Our biggest customer is the toy brand that supplies the large retail chains. For next autumn they want a remote control robot cat, for children from six up who can't have a real one. They'd take 100,000 a year. They reopen the price every year, so I want a works cost of 9 euros or less, with room to come down. It should drive and steer around the floor, stand, sit, lie down and do the play bow, with lit eyes, sound, and a reaction to touch and to a hand in front of it. The head should turn. Whether that needs power is up to you and the budget.

It has to fit a box insert 160 long, 100 wide and 200 mm high, and weigh under 250 g. I want 0.15 m/s or more on a hard floor, any posture from any other within 2 seconds, and no power spent on holding one. Also 20 minutes of play, a USB charge within 90 minutes, and no toppling on a 15 degree ramp. It must obey their existing infrared handset from 4 m. It also takes their six coded keys: blades 12.5 wide and 2.4 mm thick, with round edges, a groove 2 mm off the middle of one face and a notch across the other. Children will shove it along and bend its legs. Allow for 13 N pushing a front paw back, and a short 30 N thumb push on the tip of an ear while the body is held. EN 71-1 and EN 62115 apply.

We're set up like any toy maker our size: moulding, pad printing, spraying, ultrasonic welding, sewing and assembly lines. Outside suppliers do die castings, springs, turned and stamped parts, populated boards, motors, cells and packaging.

The designer's answer:

**What the brief asks of the drives**

At the 250 g limit the cat weighs 2.45 N. If one pair of legs lifts all of it at a 46 mm radius, the hips need 2.45 × 0.046 = 0.11 N m before friction. The other hard cases are a child's hand on a leg, a shove along the floor, and the thumb on an ear.

**1. Wheels in the paws, not steps**

Walking at 0.15 m/s with 30 mm strides takes five steps a second and a drive for every leg. Rolling needs two driven wheels, which also steer. The front wheels are driven because the head's weight lies over them. The hind wheels run free on pins.

**2. One motor for all postures**

A second posture motor would add 17 g, another gearbox and another motor driver, against a 9 euro target. So both hind legs sit on one cross shaft and both forelegs on another. A steel link joins a 9.5 mm crank on the hips to a 9 mm lever on the shoulders. The crank passes its dead centre between standing and sitting. The forelegs therefore stay within about 19° of their standing angle to the body while the rump sinks, and swing 46° forward for lying and 38° for bowing. The price is a sit with straight hind legs, out behind. Knees would need more joints and drives.

**3. A worm that holds the pose**

An all-spur train would run back under the cat's weight and need holding current. A single-start worm with a 5° lead angle stays put once friction exceeds about 0.09.

- Ratio: 32 × 46/10 × 42/10 = 618.
- A 130-size motor at 10,500 rpm turns the hips at about 100°/s.
- At 0.7 mN m and 35 % efficiency it gives 0.7 × 618 × 0.35 = 0.15 N m. I estimate 0.125 N m for rising at the cat's own 210 g, friction included.

The gearbox lies behind the shoulders and the motor low beneath them, because the head is heavy and high.

**4. Clutches where a child can force something**

The worm can't be driven backwards, so a forced leg would strip teeth.

- **Hips:** four dogs with 42° flanks under an 11 N spring. With a friction of 0.1 on the flanks, the dogs pass 11 N × 3.0 mm × tan (42° + 6°) × 4.2 = 0.15 N m. With the friction elsewhere, I estimate that a forced leg slips at 0.22.
- **Shoulders:** at the dead centre the hip clutch can't protect the forelegs, so the lever has its own dog clutch, estimated to slip at 0.23 N m. Its three dogs are unevenly spaced, so it clicks home in one place only.
- **Front wheels:** two pawls in each wheel ride on a fluted hub and slip at about 25 mN m, or 3 N at the tyre. Under the cat's own weight the tyres skid first. The pawls act when a child presses down while pushing.

**5. The wheel motor lives in the leg**

A motor in the torso would have to drive through the swinging shoulder and 55 mm down the leg. An N20 motor (12 × 10 × 15 mm) fits inside the foreleg. Worm, worm wheel, idler and wheel gear give 16 × 26/10 × 26/26 = 41.6:1. At 9,500 rpm the 16 mm tyre runs at 0.19 m/s. The drive gives 0.3 × 41.6 × 0.4 = 5 mN m. A tyre under 0.6 N with a grip of 0.6 skids at 3, so motor torque is ample. The two leg shells are also the gear case.

**6. Knowing the posture**

A bronze wiper on the hip shaft runs over a small contact board. Its outer track is parted at bow, stand, sit and lie. The signal changes at each posture, and the controller stops at the edge. Timing the motor alone would drift with the battery and after every clutch slip.

**7. A head turned by hand**

Power for the neck would cost a fourth motor and gear train, so an O-ring gives friction instead. A lug stops the head at 30° each way, which protects the wires in the hollow post. The tail hangs on a free hinge, and the floor lifts it when the cat sits.

A 30 N push on an ear tip is the hard case for the neck. At the O-ring groove (10 mm outside, 7.2 bore) it gives about 30 × 81 / 72 = 34 MPa in bending, which is close to what ABS bears. A snapped neck would leave a child with sharp edges and live wires. So the post is acetal, which yields at about 60 MPa.

**8. Face, keys and sensing**

The keys go into the mouth. An off-centre rib lets them in one way up, a sprung catch holds them, and switches on the face board read the code. The infrared receiver sits behind a clear light pipe with a domed tip. A black hood keeps the eyes' own beams off it. A copper foil under the crown senses touch. A 28 mm speaker sits behind a grille at the back of the head.

**9. Cell and wiring**

A 14 mm round cell is 50 mm long, and less than 40 is free in front of the gearbox. A 27 × 20 × 8 mm pouch of 350 mAh fits above the shoulder shaft. Its tray keeps it off the clutch, with 1.1 mm above it to swell into. The USB supply holds the drives off during a charge. Four wires go up the neck. A pair passes through each shoulder hub, with slack for the swing.

**Making, at 100,000 a year**

- **Shells:** moulded ABS, 2 mm walls in head and torso, 1.4 mm in the limbs, 1° of draft. Most notches and slits, where steel shuts on steel, lean 3°.
- **Gears, worms, crank, hubs, neck post:** moulded acetal or unfilled nylon. What sits on the cross shafts is pressed on with 0.08 mm of grip, which leaves the legs no play there.
- **Cross shafts:** 3 mm drawn hexagon bar, sawn and tumbled. The hexagon keys every part without machining.
- **Link and wiper:** stamped. **Springs:** coiled.
- **Tyres:** moulded TPE, stretched onto the rims.
- **Lenses and light pipe:** clear polycarbonate.
- **Bought:** three motors, cell, speaker, switches, plugs, pins, O-ring and 35 thread-forming screws.

**Assembly and service**

1. Press worms onto motors. Close the legs round their gears and wheels.
2. Fill and close the gearbox. Fit contact board, wiper, left hub and crank.
3. Lay shoulder shaft, gearbox, boards and cell into the left torso half. Fit shoulder clutch, link, right hubs, neck post and tail, and plug in the wires.
4. Close the torso and drop the collar over the neck.
5. Fit lenses, nose, light pipe and board into the face, and speaker and ears to the rear shell. Plug in the face and close the head round neck and ears.
6. Plug in the forelegs and push on all four legs, one screw each.

Head, torso and legs open again with a screwdriver, and the cell unplugs. The gearbox stays shut, because the crank is pressed on outside it.

**Check against the brief**

- **Box 160 × 100 × 200:** met, about 144 × 88 × 173 over tail, nose and ears.
- **Under 250 g:** met by estimate, 210 g.
- **0.15 m/s:** met by calculation, 0.19.
- **Posture within 2 s:** met by calculation. The longest move, bow to lie, is 154° at 100°/s, or 1.5 s.
- **No drain for holding:** the worm holds while its friction stays above 0.09. To be tested with grease; if it creeps, it needs a smaller lead angle.
- **20 minutes:** 0.35 Ah / 0.75 A = 28 minutes. The average current is to be tested.
- **90 minutes' charge:** 0.35 / 0.29 = 72 minutes plus the slow end, about 80. To be tested.
- **15° ramp:** standing, I estimate the mass centre at 30 mm behind the front axle and 71 high, so it tips at 23°. Other postures are to be tested.
- **13 N on a front paw:** the clutch gives way at 0.23 / 0.039 = 6 N. With the leg jammed against something, to be tested.
- **Shoving along:** the tyres skid or the pawls slip, which spares the gears. Wear is to be tested.
- **30 N on an ear:** to be tested. The neck's acetal post yields at 60 / 34 = 1.8 times that push, if no notch raises the stress. The O-ring groove's corners are drawn sharp and do raise it, so they need a radius, and the sum a notch factor, before release. As a lasting load, at half its yield, I expect only 30 × 72 / 81 = 27 N from it.
- **Handset at 4 m, reaction to touch and to a hand, EN 71-1, EN 62115:** to be tested.
- **Keys:** the slot is 13 × 2.6 mm at its narrow end, so the blades fit. The brand must still give the sizes of groove and notch, to check rib and catch, and the code, to place the switches, which aren't in the model yet.
- **9 euros:** not costed. Suppliers' prices, moulding and assembly times must be added up before release. The single posture motor, the unpowered head and tail, and the common motor sizes serve it.

Also still open: the straight-legged sit, which the brand must be asked about, and the narrow window between the torque that the hips need and the torque at which their clutch slips. When the motor drives, that is 0.125 against about 0.15 N m. If the clutch slips in rising, it needs a stronger spring.

design.py (build123d, millimetres) builds the pieces and their assembly, and ends with product, the parts list, where each made piece names the folder of its shop programs. Its other words: bodies: what moves as one, the first standing still; joins: how the copies of a body hold; joints: a tree, each at 0 in the pose drawn; stops: copies that meet at the end of a range; loops: pins that close a linkage; couples: gears, screws, belts and cables; followers: pushed along until they touch; rolls: how it runs on the floor; cables: drawn only; order: each copy with the way it comes from, and how far; show: about six seconds of the product at work; along: threaded on before the wire is fixed; bends: pressed aside as the other moves; yearly: how many are made in a year; spec: the ratings, loads, sizes and flows of such a product; drives: what moves each axis. Part 1 of 3:

FILE: design.py
import functools
from bisect import bisect
from itertools import accumulate
from math import acos, atan2, copysign, cos, degrees, dist, exp, hypot, pi, radians, sin, sqrt, tan

from build123d import *


# Torso, legs, tail and drives are drawn in side view: X forward, Y up from the floor, Z toward the cat's right.
# The head's pieces are drawn from the front: X toward the cat's left, Y up from the head's centre, Z forward.
SIDE = Location(Plane.XZ)
HEAD_CENTRE, HEAD_NOD = (52.3, 123), 8
HEAD = Pos(HEAD_CENTRE[0], 0, HEAD_CENTRE[1]) * Rot(0, HEAD_NOD, 0) * Location(Plane.YZ)

# Axes
HIP, SHOULDER, TAIL_PIVOT = (3, 52), (44, 58), (-9.5, 62)

# Sculpted forms, rib by rib from tip to tip: both ends of the rib on the seam (x, y, x, y), its crown on the +Z and on
# the -Z side, and how full it is (2 is an ellipse, 3 is boxy). level() is a rib that lies at one height.


def level(y, x0, x1, near, far, full, full_far=None):
    return (x0, y, x1, y, near, far, full, full_far or full)


def rib(x0, y0, x1, y1, near, full, far=None):
    return (x0, y0, x1, y1, near, near if far is None else far, full, full)


TORSO = (rib(-17.5, 52, -17.5, 52, 0, 2.3), rib(-12, 38.5, -12.5, 68, 16, 2.3), rib(1, 31.5, -1, 76, 22.5, 2.5), rib(15, 30.5, 11, 76, 21.5, 2.6),
         rib(30, 32.5, 20, 79, 20.5, 2.6), rib(47, 35, 28, 83.5, 21.5, 2.6), rib(61, 40.5, 33, 84, 22.5, 2.5), rib(67.5, 54, 37, 83.5, 19.5, 2.3),
         rib(60, 70, 42, 83, 12.5, 2.1), rib(52, 81, 52, 81, 0, 2))
HIND_LEG = (level(67, 3, 3, 0, 0, 2.2), level(62, -8, 14, 7.5, 5, 2.2), level(54, -11, 18.5, 12, 6.8, 2.2), level(45, -11.5, 18.5, 14, 7.5, 2.2),
            level(36, -13.5, 12, 12, 7, 2.3), level(28, -16, 3, 9, 7, 2.4), level(21, -16, 2, 8.5, 7.5, 2.6), level(15, -16.5, 7, 8.5, 9, 2.8),
            level(8, -13.5, 8.5, 7.5, 10, 3), level(1, -9.5, 6.5, 5.5, 9, 3), level(-6, -1, -1, 0, 0, 3))
FORE_LEG = (level(70.5, 44, 44, 0, 0, 2.2), level(66, 34.5, 52.5, 9.5, 5, 2.2), level(58, 31, 57.5, 13.5, 6.4, 2.2), level(48, 32.5, 59.5, 13.5, 7.8, 2.3),
            level(38, 38, 60, 11, 8.5, 2.5), level(29, 44.5, 62, 8.5, 8.5, 2.6), level(23.5, 48, 64.5, 8, 8.5, 2.7), level(18, 49, 73.5, 8, 9, 2.9),
            level(10, 52, 77.5, 8, 9.5, 3), level(2, 57, 75.5, 5.5, 9, 3), level(-5, 67, 67, 0, 0, 3))
TAIL = (rib(-17, 63, -17, 63, 0, 2.7), rib(-23.5, 64, -18, 56.5, 5, 2.7), rib(-28.5, 58, -20.5, 52.5, 5.5, 2.7), rib(-33, 49, -23, 44, 5.7, 2.7),
        rib(-37.5, 40.5, -28.5, 33, 5.8, 2.7), rib(-42.5, 38, -38, 26, 6, 2.7), rib(-47.5, 39, -48.5, 27.5, 5.5, 2.7), rib(-51.5, 41.5, -53, 36, 3.3, 2.5),
        rib(-55, 44, -55, 44, 0, 2.3))
SKULL = (level(-38.5, 0, 0, 0, 0, 2.1, 2), level(-34, -19, 19, 20.5, 19.5, 2.2, 2), level(-24, -31.5, 31.5, 31.5, 32, 2.3, 2), level(-12, -37, 37, 34.5, 38, 2.3, 2),
         level(1, -38.5, 38.5, 32, 39.5, 2.05, 2), level(15, -35.5, 35.5, 29, 36.5, 2), level(30, -24, 24, 19.5, 24.5, 2), level(38.5, 0, 0, 0, 0, 2))
FACE_SWELLS = ((27, -15, 9, 9, 4), (5, -17, 7.5, 6.5, 3))  # cheeks and muzzle, in pairs: x, y, their spread, height
EAR = (rib(25, 14, 25, 14, 0, 2.5), rib(17, 27, 35.5, 6.5, 3.5, 2.5, 8.5), rib(16.5, 32.5, 40, 9.5, 4, 2.5, 10.5), rib(23, 39, 43, 22, 4, 2.5, 11.5),
       rib(30.5, 45, 44, 36, 4, 2.5, 9), rib(36.5, 49.5, 43, 46.5, 2.5, 2.5, 5.5), rib(40.5, 50.5, 40.5, 50.5, 0, 2.5))
EAR_DISH = (rib(26, 20, 26, 20, 0, 2.5), rib(22.5, 31, 38, 17, 2.5, 2.5), rib(27, 37.5, 40.5, 26, 2.5, 2.5), rib(33, 43.5, 41, 38, 2.4, 2.5), rib(39.5, 47, 39.5, 47, 0, 2.5))
TAIL_ROOM = (*TAIL[:-2], rib(-51, 36.5, -51, 36.5, 0, 2.5))  # the tip is solid
LEG_SEAM, LEG_SEAM_AT, LEG_SPLAY = 27, 54, 0.14  # a leg's seam stands 27 out at a height of 54, and leans out toward the paw


@functools.cache
def flow(rows):
    """A closed spline through the ribs, out and back, so that both tips come round. Gives the rib at t (0 to 1)."""
    loop = [*rows, *((r[2], r[3], r[0], r[1], -r[4], -r[5], r[6], r[7]) for r in rows[-2:0:-1])]
    steps = [sqrt(dist(a[:6], b[:6])) for a, b in zip(rows, rows[1:])]
    marks, steps, count = [0, *accumulate(steps)], steps + steps[::-1], len(loop)
    slopes = [[0] * 8] * count
    for _ in range(25):
        for i in range(count):
            g, h, k = steps[i - 1], steps[i], (i + 1) % count
            slopes[i] = [(3 * (h * (p - a) / g + g * (b - p) / h) - h * m - g * n) / (2 * (g + h)) for a, p, b, m, n in zip(loop[i - 1], loop[i], loop[k], slopes[i - 1], slopes[k])]

    def rib_at(t):
        i = min(bisect(marks, t * marks[-1]), len(rows) - 1) - 1
        h = steps[i]
        u = (t * marks[-1] - marks[i]) / h
        return [(1 + 2 * u) * (1 - u) ** 2 * a + u * (1 - u) ** 2 * h * m + u * u * (3 - 2 * u) * b + u * u * (u - 1) * h * n for a, b, m, n in zip(loop[i], loop[i + 1], slopes[i], slopes[i + 1])]
    return rib_at


def leg_seam(y):
    return LEG_SEAM + LEG_SPLAY * (LEG_SEAM_AT - y)


def skin_point(rows, side, sink, t, turn, depth=0, swells=(), splayed=False):
    """The point of rib t at the angle turn (0 to pi, from seam to seam), depth under the skin."""
    def point(t, turn):
        x0, y0, x1, y1, *rest = flow(rows)(t)
        crown, full = rest[side < 0], rest[2 + (side < 0)]
        reach = (abs(cos(turn)) ** full + abs(sin(turn)) ** full) ** (-1 / full)
        u, high = (1 + reach * cos(turn)) / 2, crown * reach * sin(turn)
        x, y = x0 + (x1 - x0) * u, y0 + (y1 - y0) * u
        high *= 1 + sum(h * exp(-((x - s * a) / wide) ** 2 - ((y - b) / tall) ** 2) for a, b, wide, tall, h in swells for s in (1, -1)) / hypot(high, 8)
        return Vector(x, y, side * (high - sink) + (leg_seam(y) if splayed else 0))
    if not depth:
        return point(t, turn)
    normal = (point(t + 1e-4, turn) - point(t - 1e-4, turn)).cross(point(t, turn + 1e-3) - point(t, turn - 1e-3)).normalized()
    (x0, y0, x1, y1, *_), before, after = (flow(rows)(v) for v in (0.5, 0.49, 0.51))
    hand = (x1 - x0) * (after[1] + after[3] - before[1] - before[3]) - (y1 - y0) * (after[0] + after[2] - before[0] - before[2])
    return point(t, turn) - normal * depth * side * copysign(1, hand)


@functools.cache
def skin(rows, side, sink, depth=0, swells=(), splayed=False, ribs=28, across=14):
    """The half of a form on that side (+1 or -1), depth under its skin. Its widest line is sunk behind the seam, which gives the rim its draft."""
    first = 1e-5 * 0.35 * sink / max(flow(rows)(1e-5)[4:6])
    last = 1 - 1e-5 * 0.35 * sink / max(flow(rows)(1 - 1e-5)[4:6])
    sections = []
    for k in range(ribs):
        t = first + (last - first) * k / (ribs - 1)
        at = functools.partial(skin_point, rows, side, sink, t, depth=depth, swells=swells, splayed=splayed)
        points = [at(pi * j / across) for j in range(across + 1)]
        if k in (0, ribs - 1):
            end = Plane(points[0], z_dir=(points[-1] - points[0]).cross(Vector(0, 0, 1)))
            points = [p.project_to_plane(end) for p in points]
        rise = [Vector(0, 0, (points[1] - points[0]).Z), Vector(0, 0, (points[-1] - points[-2]).Z)]
        arch = Edge.make_spline(points, rise, parameters=list(range(across + 1)), scale=False)
        sections.append(Wire([arch, Edge.make_line(points[-1], points[0])]))
    return Solid.make_loft(sections)


def rim(rows, depth, count=36):
    """The outline of a form on its seam, depth inside the skin."""
    marks = [(k + 0.5) / count for k in range(count)]
    points = [skin_point(rows, 1, 0, t, 0, depth) for t in marks] + [skin_point(rows, 1, 0, t, pi, depth) for t in marks[::-1]]
    return Face(Wire([Edge.make_spline([(p.X, p.Y, 0) for p in points], periodic=True)]))


# Walls, and how far each form's widest line is sunk behind its seam
WALL, THIN_WALL = 2, 1.4
SINK, LIMB_SINK = 1, 0.6
DRAFT, WELL_DRAFT, SHUT_OFF = 1, 0.7, 3  # the last on the sides of notches and slits, where the mould shuts steel on steel
LIP_OUT, LIP_IN, LIP_HIGH, REBATE_OUT, REBATE_IN = 1.05, 1.92, 1.2, 0.98, 2.4  # the lip of head and torso, from the skin inward
PLAY, LEAD_IN, PEG_GRIP = 0.1, 0.4, 0.04
GATE_ROOM = 0.6  # free over a gate, whose vestige stands up to 0.5 proud

# Thread-forming screws of 2 and 1.7 mm: thread, pilot, clearance hole, boss, well and the boss round the well
SCREW, PILOT, CLEAR, BOSS, WELL, WELL_BOSS = 2, 1.6, 2.2, 4.2, 4, 6.4
SMALL_SCREW, SMALL_PILOT, SMALL_CLEAR, SMALL_BOSS, SMALL_WELL, SMALL_WELL_BOSS = 1.7, 1.35, 1.9, 3.7, 3.4, 5.8
SPIGOT, SEAT = 1.6, 3.2  # a boss enters its mate so far; the screw's head bears so far from the seam

# Bought units
DC_MOTOR_D, DC_MOTOR_FLATS, DC_MOTOR_BODY, DC_MOTOR_CAP, DC_MOTOR_TABS = 20.1, 15.1, 25, 5, 3  # size 130
DC_MOTOR_SHAFT, DC_MOTOR_SHAFT_L, DC_MOTOR_BOSS, DC_MOTOR_BOSS_H = 2, 9, 6.1, 1.6
SPEAKER_D, SPEAKER_H, SPEAKER_RIM, SPEAKER_RIM_H, SPEAKER_TRAY, SPEAKER_FLOOR, SPEAKER_CUP = 28, 5, 2, 0.6, 2.6, 22, 13.5
SLIDE_SWITCH_L, SLIDE_SWITCH_W, SLIDE_SWITCH_H, SLIDE_SWITCH_LEVER, SLIDE_SWITCH_TRAVEL = 8.5, 3.7, 3.5, (2, 1.5, 2), 2
SLIDE_SWITCH_PINS, SLIDE_SWITCH_HOLE = ((-2.5, 0), (0, 0), (2.5, 0)), 0.9
TACT_SWITCH_W, TACT_SWITCH_H, TACT_SWITCH_BODY, TACT_SWITCH_BUTTON, TACT_SWITCH_TRAVEL = 6, 5, 3.5, 3.5, 1.3
NOSE_PRELOAD = 0.3  # the nose holds the button so far in, and so stays on its seat whatever the tolerances
FOIL_D, FOIL_T, FOIL_TILT = 20, 0.1, 28  # the touch electrode, behind the crown

# Torso
FLANK = 20.2  # the flats that the legs swing on
TORSO_SCREWS = ((21, 74.6), (-1.3, 70), (-12.6, 47), (60, 50))  # the last lies behind the foreleg
TORSO_WEBS = (115, 105, 200, -15)  # the way that a web ties each boss to the wall
PILOT_DEPTH = 8
GATE_LAND, GATE_LAND_LONG = (32, 83.6), 12  # a flat on the withers, 0.6 under the collar, leaves room for the gate's vestige
CELL_AT, CELL_SIZE, CELL_SWELL = (41.5, 60.9), (27, 8, 20), 1.1  # 802025 pouch cell: the middle of its underside; long, thick, wide; the free room over it
TRAY, TRAY_WALL, TRAY_RIGHT, TRAY_ROOM, TRAY_LOW_SIDE = 0.8, 1.05, 10.1, 21, 7.2  # floor, sides, outside of the right one, width inside, height of the left one
SHELF_END, SHELF_DROP = 8, 0.4  # the shelves' draft takes their ends so far below the tray
CELL_PAD = (20, 5, 1.5)  # foam, squeezed by a third between the cell's edge and the tray
CELL_Z = TRAY_RIGHT - TRAY_WALL - CELL_SIZE[2] / 2
MAIN_BOARD_AT, MAIN_BOARD_LONG, MAIN_BOARD_EAR = (40.5, CELL_AT[1] + CELL_SIZE[1] + CELL_SWELL), 27, 1.2
POWER_BOARD_AT, POWER_BOARD_LONG, POWER_BOARD_TONGUE = (14.5, 37.1), 20, (-6.4, 2.3, 12.8)  # its parts hang under it, and the switch's lever ends flush with the belly
# The boards' forks in the left and the right half: places along the board, mouth, the board's edge. The deep left ones hold a board upright while the flared right ones come onto it
MAIN_FORKS, POWER_FORKS = (((-9.5, 6.5), 11.5, 15.7), ((-7, 11.5), 10.1, 11.5)), (((-7.5, 3.4), 6.8, 10.8), ((-7.5, 3.4), 6.8, 8.8))
MAIN_FORK, POWER_FORK, FORK_FLARE = (1.1, 4.2), (1.6, 4.4), 0.7  # thick, high; the power board's take the push of a USB plug
SWITCH_X, USB_X, USB_SIZE = -5, 6, (3, 7.6, 4.6)  # on the power board; USB micro-B receptacle
CHARGE_LAMP_X, CHARGE_LAMP_HOLE = 1.9, 1.6  # the lamp that shows on and charging shines through the belly's seam
BOARD, RIB = 1, 1.1  # the thickness of a circuit board and of a rib

# Tail
TAIL_ROOT_R, TAIL_HUB_R, TAIL_ROOT_HALF, TAIL_PIN, TAIL_PIN_END = 8, 3, 4.5, 3, 7.2
TAIL_REST = ((-9, 59), (-19, 56))  # the underside of the root, which lies on the end of its slot
TAIL_SCREW, TAIL_SEAT, TAIL_LIFT = (-43, 30.5), 3.2, 61
TAIL_PEG, TAIL_PEG_D = (-27, 48.5), 2.6

# Neck: heights along its axis from the head's centre
NECK_D, NECK_BORE, NECK_FLANGE, NECK_FLATS = 12.2, 7.2, 16, 10.4
NECK_FOOT, NECK_SEAT, HEAD_RING_END, HEAD_PAD = -45.6, -41.2, -39.7, -34.6  # the torso grips between the first two, the head between the last two
HEAD_RING_D, HEAD_BORE, FLANGE_T, STOP_FLANGE_T, HEAD_TURN, NECK_STOP = 19, NECK_D + 0.3, 2, 2.8, 30, 3
GATE_PAD_X, GATE_PAD = 8.85, (1, 1.5)  # wide, long: a level place for each head shell's gate on the end of its ring, beyond the post's flange
O_RING, O_RING_AT = (10, 1.5), -37.2
COLLAR_T, COLLAR_EDGE, COLLAR_SLOPE = 1.2, (27, 82.5), 23

# Head
HEAD_SCREWS = ((21, 23.5), (-21, 23.5), (17, -28), (-17, -28))
GRILLE_AT, GRILLE_HOLE, GRILLE_RINGS, GRILLE_COUNT = (0, -5), 1.7, (4.3, 8.7), 8
SPEAKER_SEAT, CLAMP_AT, CLAMP_T, CLAMP_SCREW_X = -31, -25.8, 1.6, 18.5
HEAD_R, FACE_FRONT, EAR_GAP = 38.5, 39, 0.25
EAR_SCREWS, EAR_SEAT, EAR_BOSS_END = ((38.6, 43.5), (25.3, 34.3), (38.7, 18.3)), 5.2, 4
EAR_TAB, EAR_TAB_T = (-4, 10.5, -12, 4.5), 2.2  # from the head screw under it: from and to along the ear, and across it
EAR_RIB, EAR_RIB_PITCH, EAR_RIB_RUN = (1.8, 6), 6, (-3, 9, 18)  # thick at the foot, high; they start, begin to fall, and end
EAR_PEG_AT, EAR_PEG, EAR_POST = (-0.5, -7.4), (2, 4), 4
EYE_AT, EYE_D, EYE_DOME_R, EYE_DOME_TOP, EYE_TILT, EYE_CLOCK, LENS_T = (17, 2), 20, 26, 29.6, 26, 28, 1.2
NOSE_AT, NOSE_CORNERS, NOSE_SEAT, NOSE_TOP, NOSE_PIN = (0, -12), ((-6.5, 3), (0, -5), (6.5, 3)), 30.8, 38.5, 0.3
MOUTH_AT, MOUTH_SIZE, MOUTH_END, MOUTH_WALL, KEY_PITCH = (0, -22.5), (13, 2.6), 21, 1.25, 4  # the slot for the coded keys, which are 2.4 thick
KEY_RIB, KEY_FINGER, KEY_CATCH = (1, 0.8, 8.5), (3.8, 9), (0.6, 0.9)  # rib: wide, high, long; finger: wide at its root, long; its catch: high, and how far from its end
SENSOR_AT, SENSOR_WINDOW, SENSOR_TIP, SENSOR_CUP, SENSOR_SEAT, HOOD_T = (0, 11.5), 3.2, 30, 9.8, 20.8, 1
CUP_WALL, HOOD_BORE = 1, 10.8  # the hood clears the gate on the cup's rim
FACE_BOARD_FRONT, FACE_BOARD_SCREWS, FACE_BOARD_PILOT = 16, ((13, -14), (-13, -14), (0, 20.2)), 6.5
FACE_BOARD_OUTLINE = ((11, -26.5), (17, -17), (28.5, -4), (28.5, 6), (22, 13.5), (5, 23))  # its left half

# Legs
SOLE = 4
HUB_D, HUB_FLATS, HUB_FLANGE, HUB_POST, WIRE_GROOVE, KEY_PLAY = 11, 8, 13, 5, 2.2, 0.04  # a leg is a push fit on the flats, and its screw clamps it there
HUB_START, HUB_SEAT, HUB_SHOULDER, HUB_KEY_END, HUB_END = 16.9, FLANK - WALL - PLAY, 20.6, 25, 33.5  # from the middle of the cat
SHAFT_AF, SHAFT_LENGTH, SHAFT_GRIP = 3, 50, 0.08  # drawn to h9; what a cross shaft carries is pressed on its hexagon
LEG_SOCKET_R, LEG_SOCKET, LEG_PLUG_NOSE, LEG_PLUG_GRIP = 4.05, (4.2, 1.9, 5.6), (3.2, 1.3, 3), 2.4  # JST ACH wire-to-wire pair, in the hub under the shaft: wide, thick, long
HIND_PAW_SCREW, FORE_PAW_SCREW, PAW_BOSS_DROP = (3.4, 12.2), (66.8, 18.6), 0.7
HIND_DOWEL, FORE_DOWEL, DOWEL_HIGH = (10, 42), (38, 48), 3.5  # it enters the outer shell before the gears' pins do
HIND_WHEEL, HIND_WHEEL_D, HIND_WHEEL_Z = (-3.5, 6), 12, (33, 37.6)
HIND_HUB = 5.6  # wide enough for a gate outside the boss that it runs on
FRONT_WHEEL, TYRE_D, RIM_D, TYRE_Z = (66, 8), 16, 12.4, (34.6, 37.6)
RIM_T, RIM_BEAD = 1, 0.3  # a ridge round the rim keeps the tyre from walking off
TYRE_ROOM = (0.6, 0.5)  # round the tyre, which its rim stretches by 0.12, and beside it
SHROUD_BORE, SHROUD_T = 11.9, 1  # the sole bulges round the wheel's gear and shuts it in
LEG_PIN, LEG_PIN_LENGTH, PIN_BOSS = 1.5, 10, 3.4

# Wheel drive, in each foreleg: worm, worm wheel with pinion, idler, wheel; 41.6:1
FINE_MODULE, PINION_TEETH, SHIFT = 0.4, 10, 0.3
LEG_WORM_D, LEG_WORM_SPAN, LEG_WORM_TEETH, IDLER_TEETH, WHEEL_TEETH = 3.6, (-2.6, 4.4), 16, 26, 26
LEG_MOTOR_Z, LEG_MOTOR_LEAN, LEG_MOTOR_FACE = 30.4, 8, 9
LEG_MOTOR_SIZE, LEG_MOTOR_SHAFT, LEG_MOTOR_BOSS = (12, 10, 15), (1, 11), (4, 1)  # N20: across, over the flats, long; shaft; bearing bosses
LEG_WORM_WHEEL_Z, LEG_GEAR_Z, IDLER_HUB_Z, WHEEL_GEAR_Z = (29.2, 31.4), (31.9, 33.9), 30.6, (31.7, 34)
# The wheel rides on a fluted hub of its gear, and two pawls of 4 N key it there: pushed along, it clicks round at 25 mN m
RATCHET_D, RATCHET_END, FLUTES, FLUTE_DEPTH, WHEEL_COLLAR = 4.7, 37, 8, 0.25, 6.4
PAWL_T, PAWL_GAP, PAWL_PRELOAD, SPOKE = 0.9, 0.15, 0.03, 3


def polar(origin, reach, angle):
    return (origin[0] + reach * cos(radians(angle)), origin[1] + reach * sin(radians(angle)))


def bearing(a, b):
    return degrees(atan2(b[1] - a[1], b[0] - a[0]))


def apex(a, from_a, b, from_b):
    """The point left of the line from a to b at these distances from both."""
    return polar(a, from_a, bearing(a, b) + degrees(acos((from_a ** 2 + dist(a, b) ** 2 - from_b ** 2) / (2 * from_a * dist(a, b)))))


IDLER = polar(FRONT_WHEEL, FINE_MODULE * (WHEEL_TEETH + IDLER_TEETH) / 2, 132)
LEG_WORM_WHEEL = polar(IDLER, FINE_MODULE * (IDLER_TEETH + PINION_TEETH) / 2, 99)
LEG_WORM = polar(LEG_WORM_WHEEL, (FINE_MODULE * LEG_WORM_TEETH + LEG_WORM_D) / 2, 180 + LEG_MOTOR_LEAN)
LEG_PINS = ((LEG_WORM_WHEEL, 27, LEG_WORM_WHEEL_Z[0], LEG_GEAR_Z[1]), (IDLER, 27.5, IDLER_HUB_Z, LEG_GEAR_Z[1]), (FRONT_WHEEL, 29, WHEEL_GEAR_Z[0], RATCHET_END))  # place, inner end, faces of its gear
HIND_PINS = ((HIND_WHEEL, 29.4, *HIND_WHEEL_Z),)

# Posture drive: worm and worm wheel, its pinion and the clutch wheel, all of the fine module; clutch pinion and output gear; 618:1
MODULE, WORM_D, WORM_SPAN, WORM_TEETH, CLUTCH_TEETH, OUTPUT_TEETH = 0.5, 4.6, (-3.4, 6), 32, 46, 42
WORM, MOTOR_LEAN, MOTOR_FACE, CRADLE_LENGTH = (19.5, 44.4), 6, 8.3, 10
WORM_WHEEL = polar(WORM, (FINE_MODULE * WORM_TEETH + WORM_D) / 2, 90 + MOTOR_LEAN)
CLUTCH = apex(HIP, MODULE * (OUTPUT_TEETH + PINION_TEETH) / 2, WORM_WHEEL, FINE_MODULE * (CLUTCH_TEETH + PINION_TEETH) / 2)
WORM_WHEEL_Z, WORM_PINION_END, CLUTCH_WHEEL_Z, CLUTCH_FLANGE_Z, OUTPUT_Z = (-1, 1.5), -4.7, (-3.8, -1.3), (1.8, 3), (3.5, 8)
DOG_TOP, DOG_HIGH, DOG_FLANK = 0.6, 0.7, 42  # of both clutches, which are greased
CLUTCH_D, CLUTCH_SLEEVE, CLUTCH_END, CLUTCH_DOGS = 8.2, 3.8, 8.1, range(0, 360, 90)
CAP_SEAT, CAP_END, STAKE_HEAD = 3.5, -5.1, 0.6  # the sleeve's end is heat-staked into a countersink of the cap
SPRING_D, SPRING_WIRE, SPRING_COILS, SPRING_FREE, SPRING_Z = 7, 0.6, 3, 10.7, (-7, -2.3)  # 11 N on the dogs' tops: the clutch slips at 0.22 N m on the hips
GEAR_PIN, WORM_PIN, WORM_PIN_Z, CLUTCH_PIN_Z, JOURNAL, JOURNAL_END, OUTPUT_HUB = 2, 1.5, (-8, 6), (-10, 10), 5.4, -10.2, 6.2
CASE_PINS = ((CLUTCH, GEAR_PIN, CLUTCH_PIN_Z, (-CLUTCH_END, CLUTCH_END)), (WORM_WHEEL, WORM_PIN, WORM_PIN_Z, (WORM_PINION_END, WORM_WHEEL_Z[1])))  # place, size, ends, faces of its gear
CASE_HALF, CASE_LUGS, CASE_LUG_Z, CASE_PEG, PEG, PEG_HIGH = 10, ((23.2, 66), (12.6, 40.8), (-11.8, 54)), (-6.3, 2.4), (-3.3, 42.8), 2.6, 3.6
CASE_LUG, CASE_SPIGOT, CASE_WEB = 5.4, (3.4, 1.2), (13.3, 44.2)  # the web shuts the gap between the lower lug and the worm's trough
CASE_ROUND, CASE_BLEND = THIN_WALL / 2, 1  # the radius of inside corners, whose outside has one wall more; between the low lobes

# Linkage from hips to shoulders. The crank passes its dead centre between standing and sitting: the forelegs stay under the chest while the rump sinks to the floor, and go forward to lie and to bow
CRANK_R, CRANK_ANGLE, LEVER_R, LEVER_ANGLE = 9.5, 54, 9, 78
CRANK_PIN, LEVER_PIN = polar(HIP, CRANK_R, CRANK_ANGLE), polar(SHOULDER, LEVER_R, LEVER_ANGLE)
ARM_Z, ARM_HUB, LINK_PIN, LINK_EYE, LINK_T, LINK_WIDE = (11.3, 13.9), 5.8, 3.5, 6.8, 1, 3.2
LINK_PIN_END = ARM_Z[1] + LINK_T + 2 * PLAY
JOURNAL_TIP = ARM_Z[0] - GATE_ROOM  # the output gear's gated end stays clear of the crank, which is pressed on to depth
HIP_BOW, HIP_SIT, HIP_LIE = -40, 88, 114  # hind legs back from standing
HIP_STOPS, STOP_RIB = (-44, 118), (7, 1.6)  # there the crank meets a rib of the right flank

# The forelegs' own clutch, between lever and shaft, so that it slips at the dead centre too. Its dogs are unevenly spaced and click home in one place only
DISC_D, DISC_Z, DISC_DOGS, DISC_DOG_LONG = 16, (10.4, 11.7), (60, 155, 275), 2
SHOULDER_SPRING_D, SHOULDER_SPRING_WIRE, SHOULDER_SPRING_COILS, SHOULDER_SPRING_FREE, SHOULDER_SPRING_Z = 7.8, 0.8, 2, 8.5, (12.9, HUB_SEAT)  # 24 N on the dogs' tops: it slips at 0.23 N m

# Position switch on the hip shaft
CONTACT_BOARD_R, CONTACT_SCREW, CONTACT_PEG, TRACK_R = 9.6, (19.3, 44), (13, 46.5), (4.8, 7)
CONTACT_BOARD_TAB = ((8, 46), (12.5, 39.5), (23, 39.5), (23, 53), (9, 57))
WIPER_ANGLE, WIPER_Z, WIPER_T, WIPER_FINGER, WIPER_BASE, WIPER_SCREW = 125, -13.3, 0.1, 1.3, (3.7, 8.1, -10.2, -6), (5.9, -8.1)
TRACK_WIDE, TRACK_OVERRUN = 1.5, 10  # the outer track is parted at bow, stand, sit and lie
WIPER_RISE, WIPER_BEND_R, WIPER_BEND_AT, WIPER_TOE, WIPER_FREE = 24, 0.4, -5.2, 0.8, 7  # the fingers are bent 0.7 mm further than they sit

# JST SH side-entry plugs on the boards: ways, place, turn. Unturned, the wires leave toward -Y. The head's J2 has a fifth, empty way, so that it can't change places with the supply's J1
MAIN_PLUGS = {"J1": (4, (-10.1, -7), -90), "J2": (5, (-9.8, 7.6), 90), "J3": (2, (8, -6), 90), "J4": (2, (8, 6), 90), "J5": (2, (-10.1, 0.2), -90), "J6": (2, (8, 0), 90)}
FACE_PLUGS = {"J1": (4, (0, -9), 0), "J2": (2, (-22, -1), 0), "J3": (2, (11, 11), 180)}
PLUG_BACK, PLUG_MOUTH, PLUG_END, PLUG_HIGH, PLUG_WIRE = 1.7, -2.6, -4.6, 2.9, 1.6
CELL_PLUG_AT, CELL_PLUG_SIZE, CELL_PLUG_PITCH = (-3.6, 10), (4.2, 4.3, 1.45), 1.2  # JST ACH, on the back of the power board
# Holes that wires are soldered into
POWER_LEADS, CONTACT_LEADS, LEAD_HOLE = [(4.6 + 1.3 * k, 6.2) for k in range(4)], ((-18.5, -1.5), (-17, -1.5)), 0.6


class Taper(BasePartObject):
    """A boss or hole along Z with draft: d across at z0, growing toward z1."""

    def __init__(self, d, z0, z1, draft=DRAFT, mode=Mode.ADD):
        along = Plane((0, 0, z0), x_dir=(1, 0, 0), z_dir=(0, 0, z1 - z0))
        grown = d / 2 + abs(z1 - z0) * tan(radians(draft))
        super().__init__(Solid.make_cone(d / 2, grown, abs(z1 - z0), along) if draft else Solid.make_cylinder(d / 2, abs(z1 - z0), along), mode=mode)


class Spigot(BasePartObject):
    """A boss or peg like Taper, with a lead-in at its tip z0."""

    def __init__(self, d, z0, z1, draft=DRAFT):
        way, neck, root = copysign(1, z1 - z0), *(d / 2 + high * tan(radians(draft)) for high in (LEAD_IN, abs(z1 - z0)))
        section = Wire.make_polygon([(0, 0, z0), (neck - LEAD_IN, 0, z0), (neck, 0, z0 + way * LEAD_IN), (root, 0, z1), (0, 0, z1)])
        super().__init__(Solid.revolve(Face(section), 360, Axis.Z))


class Blade(BasePartObject):
    """A rib or pocket along Z with draft: long by thick at z0, growing toward z1."""

    def __init__(self, long, thick, z0, z1, draft=DRAFT, mode=Mode.ADD):
        way, grow = copysign(1, z1 - z0), abs(z1 - z0) * tan(radians(draft))
        corner = Plane((-long / 2, way * thick / 2, z0), x_dir=(1, 0, 0), z_dir=(0, -way, 0))
        super().__init__(Solid.make_wedge(long, abs(z1 - z0), thick, -grow, -grow, long + grow, thick + grow, corner), mode=mode)


def spot(at, angle=0, z=0):
    return Location((*at, z), (0, 0, angle))


def rod(d, z0, z1, mode=Mode.ADD):
    return Taper(d, z0, z1, draft=0, mode=mode)


def pilot(d, mouth, bottom):
    """The cored hole that a screw forms its thread in."""
    return Taper(d, mouth, bottom, -WELL_DRAFT, Mode.SUBTRACT)


def lead_in(d, mouth, inward):
    """The countersink of a bore."""
    return Taper(d, mouth + inward * LEAD_IN, mouth, 45, Mode.SUBTRACT)


def hexagon(across_flats, turn=0):
    with BuildSketch() as outline:
        RegularPolygon(across_flats / 2, 6, major_radius=False, rotation=turn)
    return outline.sketch


def shaft_bore(mouth, end, turn=0):
    """The hexagon that is pressed on a cross shaft."""
    extrude(Pos(0, 0, mouth) * hexagon(SHAFT_AF - SHAFT_GRIP, turn), abs(end - mouth), dir=(0, 0, end - mouth), mode=Mode.SUBTRACT)
    lead_in(SHAFT_AF - 0.2, mouth, copysign(1, end - mouth))


def past(plane, side):
    """All the room on one side of a plane, to trim a form with."""
    return plane.location * Pos(-200, -200, min(side, 0) * 100) * Solid.make_box(400, 400, 100)


def mirrored(piece, about=Plane.XY):
    with BuildPart() as twin:
        add(piece)
        mirror(about=about, mode=Mode.REPLACE)
    return twin.part


def lip_band(rows, outer, inner, gaps, more):
    """The band along a seam that a lip or its rebate takes, with gaps (place, long, wide) where something crosses the seam."""
    with BuildSketch() as band:
        add(rim(rows, outer))
        add(rim(rows, inner), mode=Mode.SUBTRACT)
        for place, long, wide in gaps:
            with Locations(place):
                Rectangle(long + more, wide + more, mode=Mode.SUBTRACT)
    return band.sketch


# ---------------------------------------------------------------- torso, collar, neck, tail

NECK = spot(HEAD_CENTRE, -HEAD_NOD)  # in side view; its Y is the neck's axis
MOTOR = spot(WORM, MOTOR_LEAN)  # its X runs along the posture motor from the mesh
TORSO_GAPS = ((NECK * Pos(0, NECK_SEAT), 19, 14), (spot(TAIL_PIVOT) * Pos(-3, 1.5), 15, 20), (spot(POWER_BOARD_AT) * Pos(-1, -5), 19, 10), (spot(GATE_LAND), GATE_LAND_LONG, 10))


@functools.cache
def torso_form(side, depth=0):
    land = Plane((*GATE_LAND, 0), x_dir=(1, 0, 0), z_dir=(0, 1, side * tan(radians(DRAFT))))
    return skin(TORSO, side, SINK, depth, ribs=32).cut(past(Plane.XY.offset(side * (FLANK - depth)), side)).cut(past(land.offset(-depth), 1))


def along_neck(d, y0, y1):
    """A cylinder about the Y axis."""
    return Solid.make_cylinder(d / 2, y1 - y0, Plane((0, y0, 0), x_dir=(0, 0, 1), z_dir=(0, 1, 0)).rotated((0, 90, 0)))


def neck_ring(d, y0, y1):
    """A ring's blank about the Y axis, whose ends fall away by 2 degrees for draft."""
    fall = (d - NECK_D) / 2 * tan(radians(2))
    with BuildPart() as ring:
        with BuildSketch():
            Polygon((0, y0), (NECK_D / 2, y0), (d / 2, y0 + fall), (d / 2, y1 - fall), (NECK_D / 2, y1), (0, y1), align=None)
        revolve(axis=Axis.Y)
    return ring.part


@functools.cache
def torso_notches(side):
    """What crosses the torso's seam: neck, tail, switch, charging socket and the light of its lamp."""
    with BuildPart() as neck:
        add(along_neck(NECK_D + PLAY, NECK_FOOT - 1, NECK_SEAT + 1))
        Box(20, 120, NECK_FLATS + PLAY, mode=Mode.INTERSECT)
        add(neck_ring(NECK_FLANGE + 0.4, NECK_FOOT - FLANGE_T - 0.4, NECK_FOOT))
    (x0, y0), (x1, y1) = TAIL_REST
    top = TAIL_PIVOT[1] + TAIL_ROOT_R + 0.5
    with BuildPart() as notches:
        add(NECK * neck.part)
        with BuildSketch():
            Polygon((x0, y0), (TAIL_PIVOT[0] + 3.5, top), (x1, top), (x1, y1), align=None)
        extrude(amount=TAIL_ROOT_HALF + 0.25, dir=(0, 0, side), taper=SHUT_OFF)
        with Locations(spot(POWER_BOARD_AT) * Pos(SWITCH_X, -5)):
            Blade(SLIDE_SWITCH_L + 0.4, 6, side * (SLIDE_SWITCH_W / 2 + 0.2), -side, SHUT_OFF)
        with Locations(spot(POWER_BOARD_AT) * Pos(USB_X, -5)):
            Blade(USB_SIZE[0] + 0.4, 6, side * (USB_SIZE[1] / 2 + 0.2), -side, SHUT_OFF)
        with Locations(spot(POWER_BOARD_AT) * Pos(CHARGE_LAMP_X, -5)):
            Blade(CHARGE_LAMP_HOLE, 6, side * CHARGE_LAMP_HOLE / 2, -side, SHUT_OFF)
    return notches.part


def cell_brackets(z1):
    """The two angles that the cell's tray lies in. They grow from the left flank."""
    long, top = CELL_SIZE[0], -TRAY - SHELF_DROP
    with BuildPart() as brackets:
        for way, shelf, high in ((-1, 10, 7), (1, 4.4, 4)):
            end = way * (long / 2 + 0.5 + RIB)
            with Locations(spot(CELL_AT) * Pos(end - way * shelf / 2, top - RIB / 2)):
                Blade(shelf, RIB, SHELF_END, -FLANK)
            with Locations(spot(CELL_AT) * Pos(end - way * RIB / 2, top - RIB + high / 2)):
                Blade(RIB, high, SHELF_END, -FLANK)
        split(bisect_by=Plane.XY.offset(z1), keep=Keep.TOP)
    return brackets.part


def torso_half(side):
    """side 1 is the right half, with the screw wells and the lip."""
    beyond, flank = -side * 2, side * (FLANK + 1)
    with BuildPart() as ribs:
        with Locations(*TORSO_SCREWS):
            Taper(WELL_BOSS, beyond, flank, WELL_DRAFT) if side > 0 else Taper(BOSS, SPIGOT, flank)
        with Locations(*[spot(at, toward) * Pos(4, 0) for at, toward in zip(TORSO_SCREWS, TORSO_WEBS)]):
            Blade(6, 4 if side > 0 else RIB, beyond, flank)
        with Locations(NECK * Pos(0, NECK_FOOT + 2.2)):
            Blade(NECK_FLANGE + 3, 5, beyond, flank)
        with Locations(TAIL_PIVOT):
            Taper(TAIL_PIN + 2.4, side * (TAIL_ROOT_HALF + 0.25), flank)
        with Locations(CASE_PEG):
            Taper(PEG + 2.2, side * (CASE_HALF + BOARD + 0.3), flank)
        with Locations(MOTOR * Pos(MOTOR_FACE + DC_MOTOR_BODY + 0.8, -5)):  # the stop behind the motor
            Blade(RIB, 21, beyond, flank)
        for (x, y), fork, forks in (((MAIN_BOARD_AT[0], MAIN_BOARD_AT[1] + BOARD / 2), MAIN_FORK, MAIN_FORKS), ((POWER_BOARD_AT[0], POWER_BOARD_AT[1] - BOARD / 2), POWER_FORK, POWER_FORKS)):
            places, mouth, edge = forks[side > 0]
            with Locations(*[(x + place, y) for place in places]):  # forks that take a board's edge
                Blade(*fork, side * mouth, flank)
                Blade(3, BOARD + PLAY, side * (edge + PLAY), side * mouth, draft=0.5, mode=Mode.SUBTRACT)
                Blade(3, BOARD + PLAY, side * (mouth + FORK_FLARE), side * mouth, draft=45, mode=Mode.SUBTRACT)
        if side < 0:
            add(cell_brackets(-FLANK - 1))
        else:
            with Locations(*[spot(HIP, CRANK_ANGLE - end) * Pos(CRANK_R, -copysign(LINK_EYE + STOP_RIB[0] + 0.1, end) / 2) * Rot(0, 0, 90) for end in HIP_STOPS]):
                Blade(*STOP_RIB, ARM_Z[0], flank)
    with BuildPart() as room:
        add(torso_form(side, WALL))
        add(ribs.part, mode=Mode.SUBTRACT)
    with BuildPart() as half:
        add(torso_form(side))
        add(NECK * neck_ring(NECK_FLANGE, NECK_FOOT + 0.6, NECK_SEAT))
        add(past(Plane.XY, -side), mode=Mode.SUBTRACT)
        add(room.part, mode=Mode.SUBTRACT)
        if side > 0:
            extrude(lip_band(TORSO, LIP_OUT, LIP_IN, TORSO_GAPS, 0.4), LIP_HIGH, dir=(0, 0, -1))
            with Locations(*TORSO_SCREWS):
                Taper(WELL, SEAT, flank, WELL_DRAFT, Mode.SUBTRACT)
                rod(CLEAR, 0, SEAT + 1, Mode.SUBTRACT)
                rod(BOSS + 2 * PLAY, 0, SPIGOT, Mode.SUBTRACT)
                lead_in(BOSS + 2 * PLAY, 0, 1)
        else:
            extrude(lip_band(TORSO, REBATE_OUT, REBATE_IN, TORSO_GAPS, 0), LIP_HIGH + PLAY, dir=(0, 0, -1), mode=Mode.SUBTRACT)
            add(cell_brackets(0))
            with Locations(*TORSO_SCREWS):
                Spigot(BOSS, SPIGOT, 0, 0)
                pilot(PILOT, SPIGOT, -PILOT_DEPTH)
        add(torso_notches(side), mode=Mode.SUBTRACT)
        with Locations(MOTOR * Pos(MOTOR_FACE + DC_MOTOR_BODY + 0.8, 0)):  # room for the motor's rear bearing and terminals
            Cylinder(DC_MOTOR_BOSS / 2 + 0.05, 4, rotation=(0, 90, 0), mode=Mode.SUBTRACT)
            Blade(4, 3.2, side * 8.2, beyond, mode=Mode.SUBTRACT)
        with Locations(HIP, SHOULDER):
            rod(HUB_D + 2 * PLAY, side * (FLANK - WALL - 1), flank, Mode.SUBTRACT)
            lead_in(HUB_D + 2 * PLAY, side * (FLANK - WALL), side)
        with Locations(TAIL_PIVOT):
            Taper(TAIL_PIN + 2 * PLAY, side * 11, side * TAIL_ROOT_HALF, mode=Mode.SUBTRACT)
            lead_in(TAIL_PIN + 3 * PLAY, side * (TAIL_ROOT_HALF + 0.25), side)
        with Locations(CASE_PEG):
            rod(PEG + PLAY, side * CASE_HALF, side * (CASE_HALF + PEG_HIGH + PLAY), Mode.SUBTRACT)
            lead_in(PEG + PLAY, side * (CASE_HALF + BOARD + 0.3), side)
    return half.part


def make_torso_right():
    return torso_half(1)


def make_torso_left():
    return torso_half(-1)


def make_cell_tray():
    """Keeps the soft pouch from the shoulder shaft and its clutch. The main board lies over its high side, clear of the cell. Z is up, -Y the cat's right"""
    long, high = CELL_SIZE[0], CELL_SIZE[1] + CELL_SWELL - PLAY
    with BuildPart() as tray:
        with Locations((0, TRAY_ROOM / 2 + TRAY_WALL - TRAY_RIGHT)):
            Blade(long, TRAY_ROOM + 2 * TRAY_WALL, -TRAY, high, -WELL_DRAFT)
            Blade(long + 1, TRAY_ROOM, 0, high, WELL_DRAFT, Mode.SUBTRACT)
        with Locations((0, TRAY_ROOM / 2)):
            Blade(long + 1, TRAY_ROOM, TRAY_LOW_SIDE, high, mode=Mode.SUBTRACT)
        with Locations((0, 1 - SHELF_END)), GridLocations(long - 2.4, 0, 2, 1):  # feet on the shelves
            Blade(2.4, 2.2, -TRAY, 0.04 - TRAY - SHELF_DROP, draft=0)
        with Locations((0, -SHELF_END - PLAY - 0.5)), GridLocations(long - 2.4, 0, 2, 1):  # lugs against their ends
            Blade(2.4, 1, -TRAY, -TRAY - SHELF_DROP - RIB, draft=0)
    return tray.part


COLLAR_FRAME = NECK * Location(Plane((0, NECK_SEAT, 0), x_dir=(1, 0, 0), z_dir=(0, 1, 0)))  # its Z is the neck's axis
COLLAR_HEM = Plane(COLLAR_FRAME.inverse() * spot(COLLAR_EDGE, -COLLAR_SLOPE) * Rot(-90, 0, 0))


@functools.cache
def collar_form(proud):
    """The top of the torso, grown by so much."""
    with BuildPart() as form:
        add(COLLAR_FRAME.inverse() * skin(TORSO, 1, SINK, -proud, ribs=32).cut(past(Plane.XY, -1)))
        add(past(COLLAR_HEM.offset(0 if proud > COLLAR_T else -1), -1), mode=Mode.SUBTRACT)
        mirror(about=Plane.XZ)
    return form.part


def make_collar():
    with BuildPart() as collar:
        add(collar_form(PLAY + COLLAR_T))
        add(collar_form(PLAY), mode=Mode.SUBTRACT)
        rod(NECK_FLANGE + 0.4, -8, 5, Mode.SUBTRACT)
    return collar.part


def make_neck_post():
    """Along Y, with Z forward. Flats key it in the torso; the head turns on its upper neck, between the ends of a gap in its top flange."""
    bore, neck, flange, fall = NECK_BORE / 2, NECK_D / 2, NECK_FLANGE / 2, 0.07
    foot, top, groove = NECK_FOOT - PLAY / 2, HEAD_PAD + PLAY, O_RING[0] / 2
    with BuildPart() as post:
        with BuildSketch():
            Polygon((bore, foot - FLANGE_T), (bore + 0.8, foot - FLANGE_T), (flange, foot - FLANGE_T + 2 * fall), (flange, foot - fall), (neck, foot), (neck, NECK_SEAT), (flange, NECK_SEAT + fall),
                    (flange, HEAD_RING_END - fall), (neck, HEAD_RING_END), (neck, O_RING_AT - 1.05), (groove, O_RING_AT - 1), (groove, O_RING_AT + 1), (neck, O_RING_AT + 1.05),
                    (neck, top), (flange, top + fall), (flange, top + STOP_FLANGE_T - 2 * fall), (bore + 1, top + STOP_FLANGE_T), (bore + 0.2, top + STOP_FLANGE_T), align=None)
        revolve(axis=Axis.Y)
        with Locations(*[(way * (NECK_FLATS / 2 + 1), (foot + NECK_SEAT) / 2) for way in (1, -1)]):
            Box(2, NECK_SEAT - foot, NECK_FLANGE, mode=Mode.SUBTRACT)
        with BuildSketch(Plane.XZ.offset(-top)):
            for way in (1, -1):
                with Locations(Rot(0, 0, way * HEAD_TURN)):
                    Rectangle(NECK_STOP, NECK_FLANGE, align=(Align.CENTER, Align.MAX))
            Polygon((0, 0), polar((0, 0), NECK_FLANGE, -90 - HEAD_TURN), polar((0, 0), NECK_FLANGE, -90 + HEAD_TURN), align=None)
            Circle(neck, mode=Mode.SUBTRACT)
        extrude(amount=-2 * STOP_FLANGE_T, mode=Mode.SUBTRACT)
    return post.part


@functools.cache
def tail_root(side, depth=0):
    """The block that hinges in the rump. Its back is an arc about the hinge, so that the slot stays shut, and it leans like the slot's ends."""
    with BuildPart() as root:
        with BuildSketch():
            with BuildLine():
                ThreePointArc(*(polar(TAIL_PIVOT, TAIL_ROOT_R, angle) for angle in (85, 115, 145)))
                Polyline(polar(TAIL_PIVOT, TAIL_ROOT_R, 145), (-23, 60), TAIL_REST[1], TAIL_REST[0])
                ThreePointArc(TAIL_REST[0], polar(TAIL_PIVOT, TAIL_HUB_R, -35), polar(TAIL_PIVOT, TAIL_HUB_R, 15))
                Line(polar(TAIL_PIVOT, TAIL_HUB_R, 15), polar(TAIL_PIVOT, TAIL_ROOT_R, 85))
            make_face()
            if depth:
                offset(amount=-depth, kind=Kind.INTERSECTION)
        extrude(amount=TAIL_ROOT_HALF - depth, dir=(0, 0, side), taper=SHUT_OFF)
        if not depth:
            fillet(root.faces().sort_by(Axis.Z)[-(side > 0)].edges(), 0.8)
    return root.part


def tail_half(side):
    """side 1 is the right half, with the screw well."""
    with BuildPart() as room:
        add(skin(TAIL_ROOM, side, LIMB_SINK, THIN_WALL))
        add(tail_root(side, THIN_WALL))
        with Locations(TAIL_SCREW):
            Taper(SMALL_WELL_BOSS if side > 0 else SMALL_BOSS, -side * 2, side * 8, mode=Mode.SUBTRACT)
        with Locations(TAIL_PEG):
            Taper(TAIL_PEG_D + 2.2 * (side > 0), -side * 2, side * 8, mode=Mode.SUBTRACT)
    with BuildPart() as half:
        add(skin(TAIL, side, LIMB_SINK))
        add(past(Plane.XY, -side), mode=Mode.SUBTRACT)
        add(tail_root(side))
        add(room.part, mode=Mode.SUBTRACT)
        with Locations(TAIL_PIVOT):
            Spigot(TAIL_PIN, side * TAIL_PIN_END, side * TAIL_ROOT_HALF, 0)
        if side > 0:
            with Locations(TAIL_SCREW):
                Taper(SMALL_WELL, TAIL_SEAT, 8, WELL_DRAFT, Mode.SUBTRACT)
                rod(SMALL_CLEAR, 0, TAIL_SEAT + 1, Mode.SUBTRACT)
                rod(SMALL_BOSS + 2 * PLAY, 0, SPIGOT, Mode.SUBTRACT)
            with Locations(TAIL_PEG):
                rod(TAIL_PEG_D + PLAY, 0, 2.8, Mode.SUBTRACT)
        else:
            with Locations(TAIL_SCREW):
                Spigot(SMALL_BOSS, SPIGOT, 0)
                rod(SMALL_PILOT, SPIGOT, -2.6, Mode.SUBTRACT)
            with Locations(TAIL_PEG):
                Spigot(TAIL_PEG_D, 2, 0, 0)
    return half.part


def make_tail_right():
    return tail_half(1)


def make_tail_left():
    return tail_half(-1)


# ---------------------------------------------------------------- head and ears

EAR_ROOTS = [spot(at, bearing((0, 0), at)) for at in HEAD_SCREWS[:2]]  # X points out through the ear
EYES = [spot((way * EYE_AT[0], EYE_AT[1]), 90 - way * (90 - EYE_CLOCK)) for way in (1, -1)]  # X points the way the face falls off
TAB_MIDDLE, TAB_WIDE = (EAR_TAB[2] + EAR_TAB[3]) / 2, EAR_TAB[3] - EAR_TAB[2]


def at_ears(along, across):
    """A place at the left ear's root and its twin at the right one."""
    return [root * Pos(along, way * across) for root, way in zip(EAR_ROOTS, (1, -1))]


HEAD_GAPS = ((Pos(0, -HEAD_R), HEAD_RING_D + 2, 12), *((place, 12, TAB_WIDE + 1) for place in at_ears(6, TAB_MIDDLE)))
GRILLE = [GRILLE_AT, *(polar(GRILLE_AT, reach, k * 360 / GRILLE_COUNT) for reach in GRILLE_RINGS for k in range(GRILLE_COUNT))]
CLAMP_SCREWS = [(way * CLAMP_SCREW_X, GRILLE_AT[1]) for way in (1, -1)]


def skull_form(side, depth=0):
    return skin(SKULL, 1, SINK, depth, FACE_SWELLS, ribs=34, across=26) if side > 0 else skin(SKULL, -1, SINK, depth, ribs=24)

@functools.cache
def head_notches(side):
    with BuildPart() as notches:
        add(along_neck(HEAD_BORE, HEAD_RING_END - 1, HEAD_PAD + PLAY))
        if side > 0:
            with Locations(*at_ears(7.5, TAB_MIDDLE)):
                Blade(10, TAB_WIDE + 2 * PLAY, EAR_TAB_T + PLAY / 2, -2, SHUT_OFF)
        else:
            with Locations(*at_ears(7, EAR_PEG_AT[1])):  # the ears' ribs pass here, under the ears' backs
                Blade(10, EAR_RIB_PITCH + EAR_RIB[0], -EAR_RIB[1] - PLAY, 1, SHUT_OFF)
    return notches.part


def head_half(side, ribs):
    """A shell of the head round its ribs and bosses, with half of the bearing for the neck."""
    with BuildPart() as room:
        add(skull_form(side, WALL))
        add(ribs, mode=Mode.SUBTRACT)
        with Locations((0, HEAD_PAD - 2.5)):
            Blade(HEAD_RING_D + 6, 5 - 0.3, -side * 2, side * 16, mode=Mode.SUBTRACT)
    with BuildPart() as half:
        add(skull_form(side))
        add(neck_ring(HEAD_RING_D, HEAD_RING_END, HEAD_PAD - 1))
        with Locations((GATE_PAD_X, HEAD_RING_END + 0.5)):
            Blade(GATE_PAD[0], 1, side * GATE_PAD[1], 0)
        add(past(Plane.XY, -side), mode=Mode.SUBTRACT)
        add(room.part, mode=Mode.SUBTRACT)
    return half.part


def make_head_back():
    with BuildPart() as ribs:
        with Locations(GRILLE_AT):  # the seat of a 28 mm speaker
            Taper(SPEAKER_D + 2.6, SPEAKER_SEAT + 1.6, -HEAD_R - 2)
            Taper(SPEAKER_D + 0.3, SPEAKER_SEAT, SPEAKER_SEAT + 2, mode=Mode.SUBTRACT)
            Taper(SPEAKER_D - 2.4, -HEAD_R - 3, SPEAKER_SEAT + 1, mode=Mode.SUBTRACT)
        with Locations(*HEAD_SCREWS):
            Taper(WELL_BOSS, 2, -HEAD_R, WELL_DRAFT)
        with Locations(*at_ears(*EAR_PEG_AT)):
            Taper(EAR_POST, 0, -HEAD_R, WELL_DRAFT)
        with Locations(*CLAMP_SCREWS):
            Taper(BOSS, CLAMP_AT, -HEAD_R)
        with Locations((0, HEAD_PAD)):  # the stop for the neck
            Blade(NECK_STOP, 2 * STOP_FLANGE_T, -NECK_D / 2 - 0.4, -24)
    with BuildPart() as back:
        add(head_half(-1, ribs.part))
        extrude(lip_band(SKULL, REBATE_OUT, REBATE_IN, HEAD_GAPS, 0), LIP_HIGH + PLAY, dir=(0, 0, -1), mode=Mode.SUBTRACT)
        add(head_notches(-1), mode=Mode.SUBTRACT)
        with Locations(*HEAD_SCREWS):
            Taper(WELL, -SEAT, -HEAD_R, WELL_DRAFT, Mode.SUBTRACT)
            rod(CLEAR, 0, -SEAT - 1, Mode.SUBTRACT)
            rod(BOSS + 2 * PLAY, 0, -SPIGOT, Mode.SUBTRACT)
            lead_in(BOSS + 2 * PLAY, 0, -1)
        with Locations(*at_ears(*EAR_PEG_AT)):
            rod(EAR_PEG[0] - PEG_GRIP, 0, -EAR_PEG[1] - 1, Mode.SUBTRACT)
            lead_in(EAR_PEG[0] - PEG_GRIP, 0, -1)
        with Locations(*CLAMP_SCREWS):
            rod(PILOT, CLAMP_AT, CLAMP_AT - 5.2, Mode.SUBTRACT)
        with Locations(*GRILLE):
            rod(GRILLE_HOLE, SPEAKER_SEAT, -HEAD_R - 2, Mode.SUBTRACT)
    return back.part


def nose_outline(more=0):
    with BuildSketch() as outline:
        Polygon(*NOSE_CORNERS, align=None)
        fillet(outline.vertices(), 2)
        if more:
            offset(amount=more)
    return outline.sketch


@functools.cache
def face_windows():
    """Eyes, nose and the infrared receiver's window"""
    with BuildPart() as windows:
        with Locations(*EYES):
            Taper(EYE_D + 0.2, FACE_FRONT - 3, FACE_BOARD_FRONT)
        extrude(Pos(*NOSE_AT, NOSE_SEAT - 1) * nose_outline(0.3), 10, dir=(0, 0, 1), taper=DRAFT)
        with Locations(SENSOR_AT):
            Taper(SENSOR_WINDOW + 2 * PLAY, SENSOR_TIP + 2, SENSOR_SEAT - 1)
    return windows.part


def mouth(wall=0):
    """The key's slot, which widens outward, or the tube round it."""
    long = FACE_FRONT - MOUTH_END
    with BuildPart() as tube:
        with BuildSketch(Plane.XY.offset(FACE_FRONT)):
            with Locations(MOUTH_AT):
                SlotOverall(*(size + 2 * (wall + long * tan(radians(DRAFT))) for size in MOUTH_SIZE))
        extrude(amount=-long, taper=DRAFT)
    return tube.part


@functools.cache
def key_way():
    """A rib off the middle lets a key in one way up only, and a catch drops into its notch and holds it with 6 N"""
    (x, y), half, (high, crest) = MOUTH_AT, MOUTH_SIZE[1] / 2, KEY_CATCH
    with BuildPart() as room:
        add(mouth())
        with Locations((x + KEY_PITCH / 2, y - half)):
            Blade(KEY_RIB[0], 2 * KEY_RIB[1], MOUTH_END + KEY_RIB[2], MOUTH_END, mode=Mode.SUBTRACT)
        with BuildSketch(Plane.YZ.offset(x)):  # the key comes in over the long ramp
            with Locations((y + half - high, MOUTH_END + crest)):
                Polygon((0, 0), (crest, -crest), (crest, 2 * crest), align=None)
        extrude(amount=KEY_FINGER[0] / 2 - 0.7, both=True, mode=Mode.SUBTRACT)
    return room.part


def key_slits():
    """They free the finger that carries the catch"""
    with BuildPart() as slits:
        with Locations((MOUTH_AT[0], MOUTH_AT[1] + MOUTH_SIZE[1])), GridLocations(KEY_FINGER[0] + RIB, 0, 2, 1):
            Blade(RIB, MOUTH_SIZE[1], MOUTH_END + KEY_FINGER[1], MOUTH_END - 1, SHUT_OFF)
    return slits.part


def make_face_shell():
    lens_seat = FACE_BOARD_FRONT + LENS_T
    with BuildPart() as ribs:
        with Locations(*EYES):  # the lenses' seats
            Taper(EYE_D + 2.8, lens_seat, FACE_FRONT)
        with Locations(*[eye * Pos(-EYE_D / 2 - 1, 0) for eye in EYES]):
            Blade(4, 2.2, lens_seat + 2.4, FACE_BOARD_FRONT, mode=Mode.SUBTRACT)
        extrude(Pos(*NOSE_AT, NOSE_TOP + 1) * nose_outline(1.7), NOSE_TOP + 1 - NOSE_SEAT, dir=(0, 0, -1), taper=DRAFT)
        add(mouth(MOUTH_WALL))
        add(key_slits(), mode=Mode.SUBTRACT)
        with Locations(*at_ears(*EAR_PEG_AT)):  # these bear on the ears' tabs
            Taper(EAR_POST, EAR_TAB_T + PLAY / 2, FACE_FRONT, WELL_DRAFT)
            pilot(EAR_PEG[0], EAR_TAB_T, EAR_TAB_T + PILOT_DEPTH)
        with Locations(*HEAD_SCREWS):
            Taper(BOSS, -SPIGOT, FACE_FRONT)
        with Locations(*FACE_BOARD_SCREWS):
            Taper(BOSS, FACE_BOARD_FRONT, FACE_FRONT)
        with Locations(SENSOR_AT):
            Taper(SENSOR_WINDOW + 2.6, SENSOR_SEAT + PLAY + HOOD_T, FACE_FRONT)
    with BuildPart() as face:
        add(head_half(1, ribs.part))
        extrude(lip_band(SKULL, LIP_OUT, LIP_IN, HEAD_GAPS, 0.4), LIP_HIGH, dir=(0, 0, -1))
        add(head_notches(1), mode=Mode.SUBTRACT)
        add(face_windows(), mode=Mode.SUBTRACT)
        add(key_way(), mode=Mode.SUBTRACT)
        with Locations(*HEAD_SCREWS):
            Spigot(BOSS, -SPIGOT, 0)
            pilot(PILOT, -SPIGOT, PILOT_DEPTH - SPIGOT)
        with Locations(*FACE_BOARD_SCREWS):
            pilot(PILOT, FACE_BOARD_FRONT, FACE_BOARD_FRONT + FACE_BOARD_PILOT)
    return face.part


def eye_dome(depth=0):
    """The ball that the eye's front lies on: it leans toward +X with the face."""
    return Pos(-EYE_DOME_R * sin(radians(EYE_TILT)), 0, EYE_DOME_TOP - EYE_DOME_R * cos(radians(EYE_TILT))) * Solid.make_sphere(EYE_DOME_R - depth, Plane.XZ.rotated((0, 90, 0)))


def make_eye_lens():
    with BuildPart() as room:
        Taper(EYE_D - 2 * LENS_T, FACE_FRONT - 3, FACE_BOARD_FRONT - 1)
        add(eye_dome(LENS_T), mode=Mode.INTERSECT)
    with BuildPart() as lens:
        Taper(EYE_D, FACE_FRONT - 3, FACE_BOARD_FRONT)
        add(eye_dome(), mode=Mode.INTERSECT)
        rod(EYE_D + 2.8, FACE_BOARD_FRONT, FACE_BOARD_FRONT + LENS_T)
        with Locations((-EYE_D / 2 - 0.3, 0)):  # the key that clocks it
            Blade(2, 2, FACE_BOARD_FRONT + LENS_T + 2, FACE_BOARD_FRONT + LENS_T / 2)
        add(room.part, mode=Mode.SUBTRACT)
    return lens.part


def make_nose():  # its pin bears on the button of a tactile switch
    with BuildPart() as nose:
        extrude(Pos(0, 0, NOSE_SEAT) * nose_outline(), NOSE_TOP - NOSE_SEAT, dir=(0, 0, 1), taper=DRAFT)
        fillet(nose.faces().sort_by(Axis.Z)[-1].edges(), 1.7)
        extrude(Pos(0, 0, NOSE_SEAT) * nose_outline(1.3), 1.2, dir=(0, 0, -1))
        extrude(Pos(0, 0, NOSE_SEAT - 1.2) * nose_outline(-1.1), NOSE_TOP - NOSE_SEAT - 0.6, dir=(0, 0, 1), taper=1, mode=Mode.SUBTRACT)
        with Locations((0, NOSE_PIN)):
            Taper(1.6, FACE_BOARD_FRONT + TACT_SWITCH_H - NOSE_PRELOAD, NOSE_TOP - 1, WELL_DRAFT)
        with Locations((0, -0.4)):  # the web that steadies the pin
            Blade(RIB, 5, NOSE_SEAT - 1.2, NOSE_TOP - 1.5)
    return nose.part


def make_sensor_window():
    """A light pipe whose domed tip gathers infrared from all sides. Its cup stands on the face board, over the receiver"""
    with BuildPart() as window:
        Taper(SENSOR_WINDOW, SENSOR_TIP, SENSOR_SEAT)
        fillet(window.faces().sort_by(Axis.Z)[-1].edges(), 1.3)
        Taper(SENSOR_CUP, FACE_BOARD_FRONT, SENSOR_SEAT, -DRAFT)
        Taper(SENSOR_CUP - 2 * CUP_WALL, FACE_BOARD_FRONT, SENSOR_SEAT - LENS_T, -DRAFT, Mode.SUBTRACT)
    return window.part
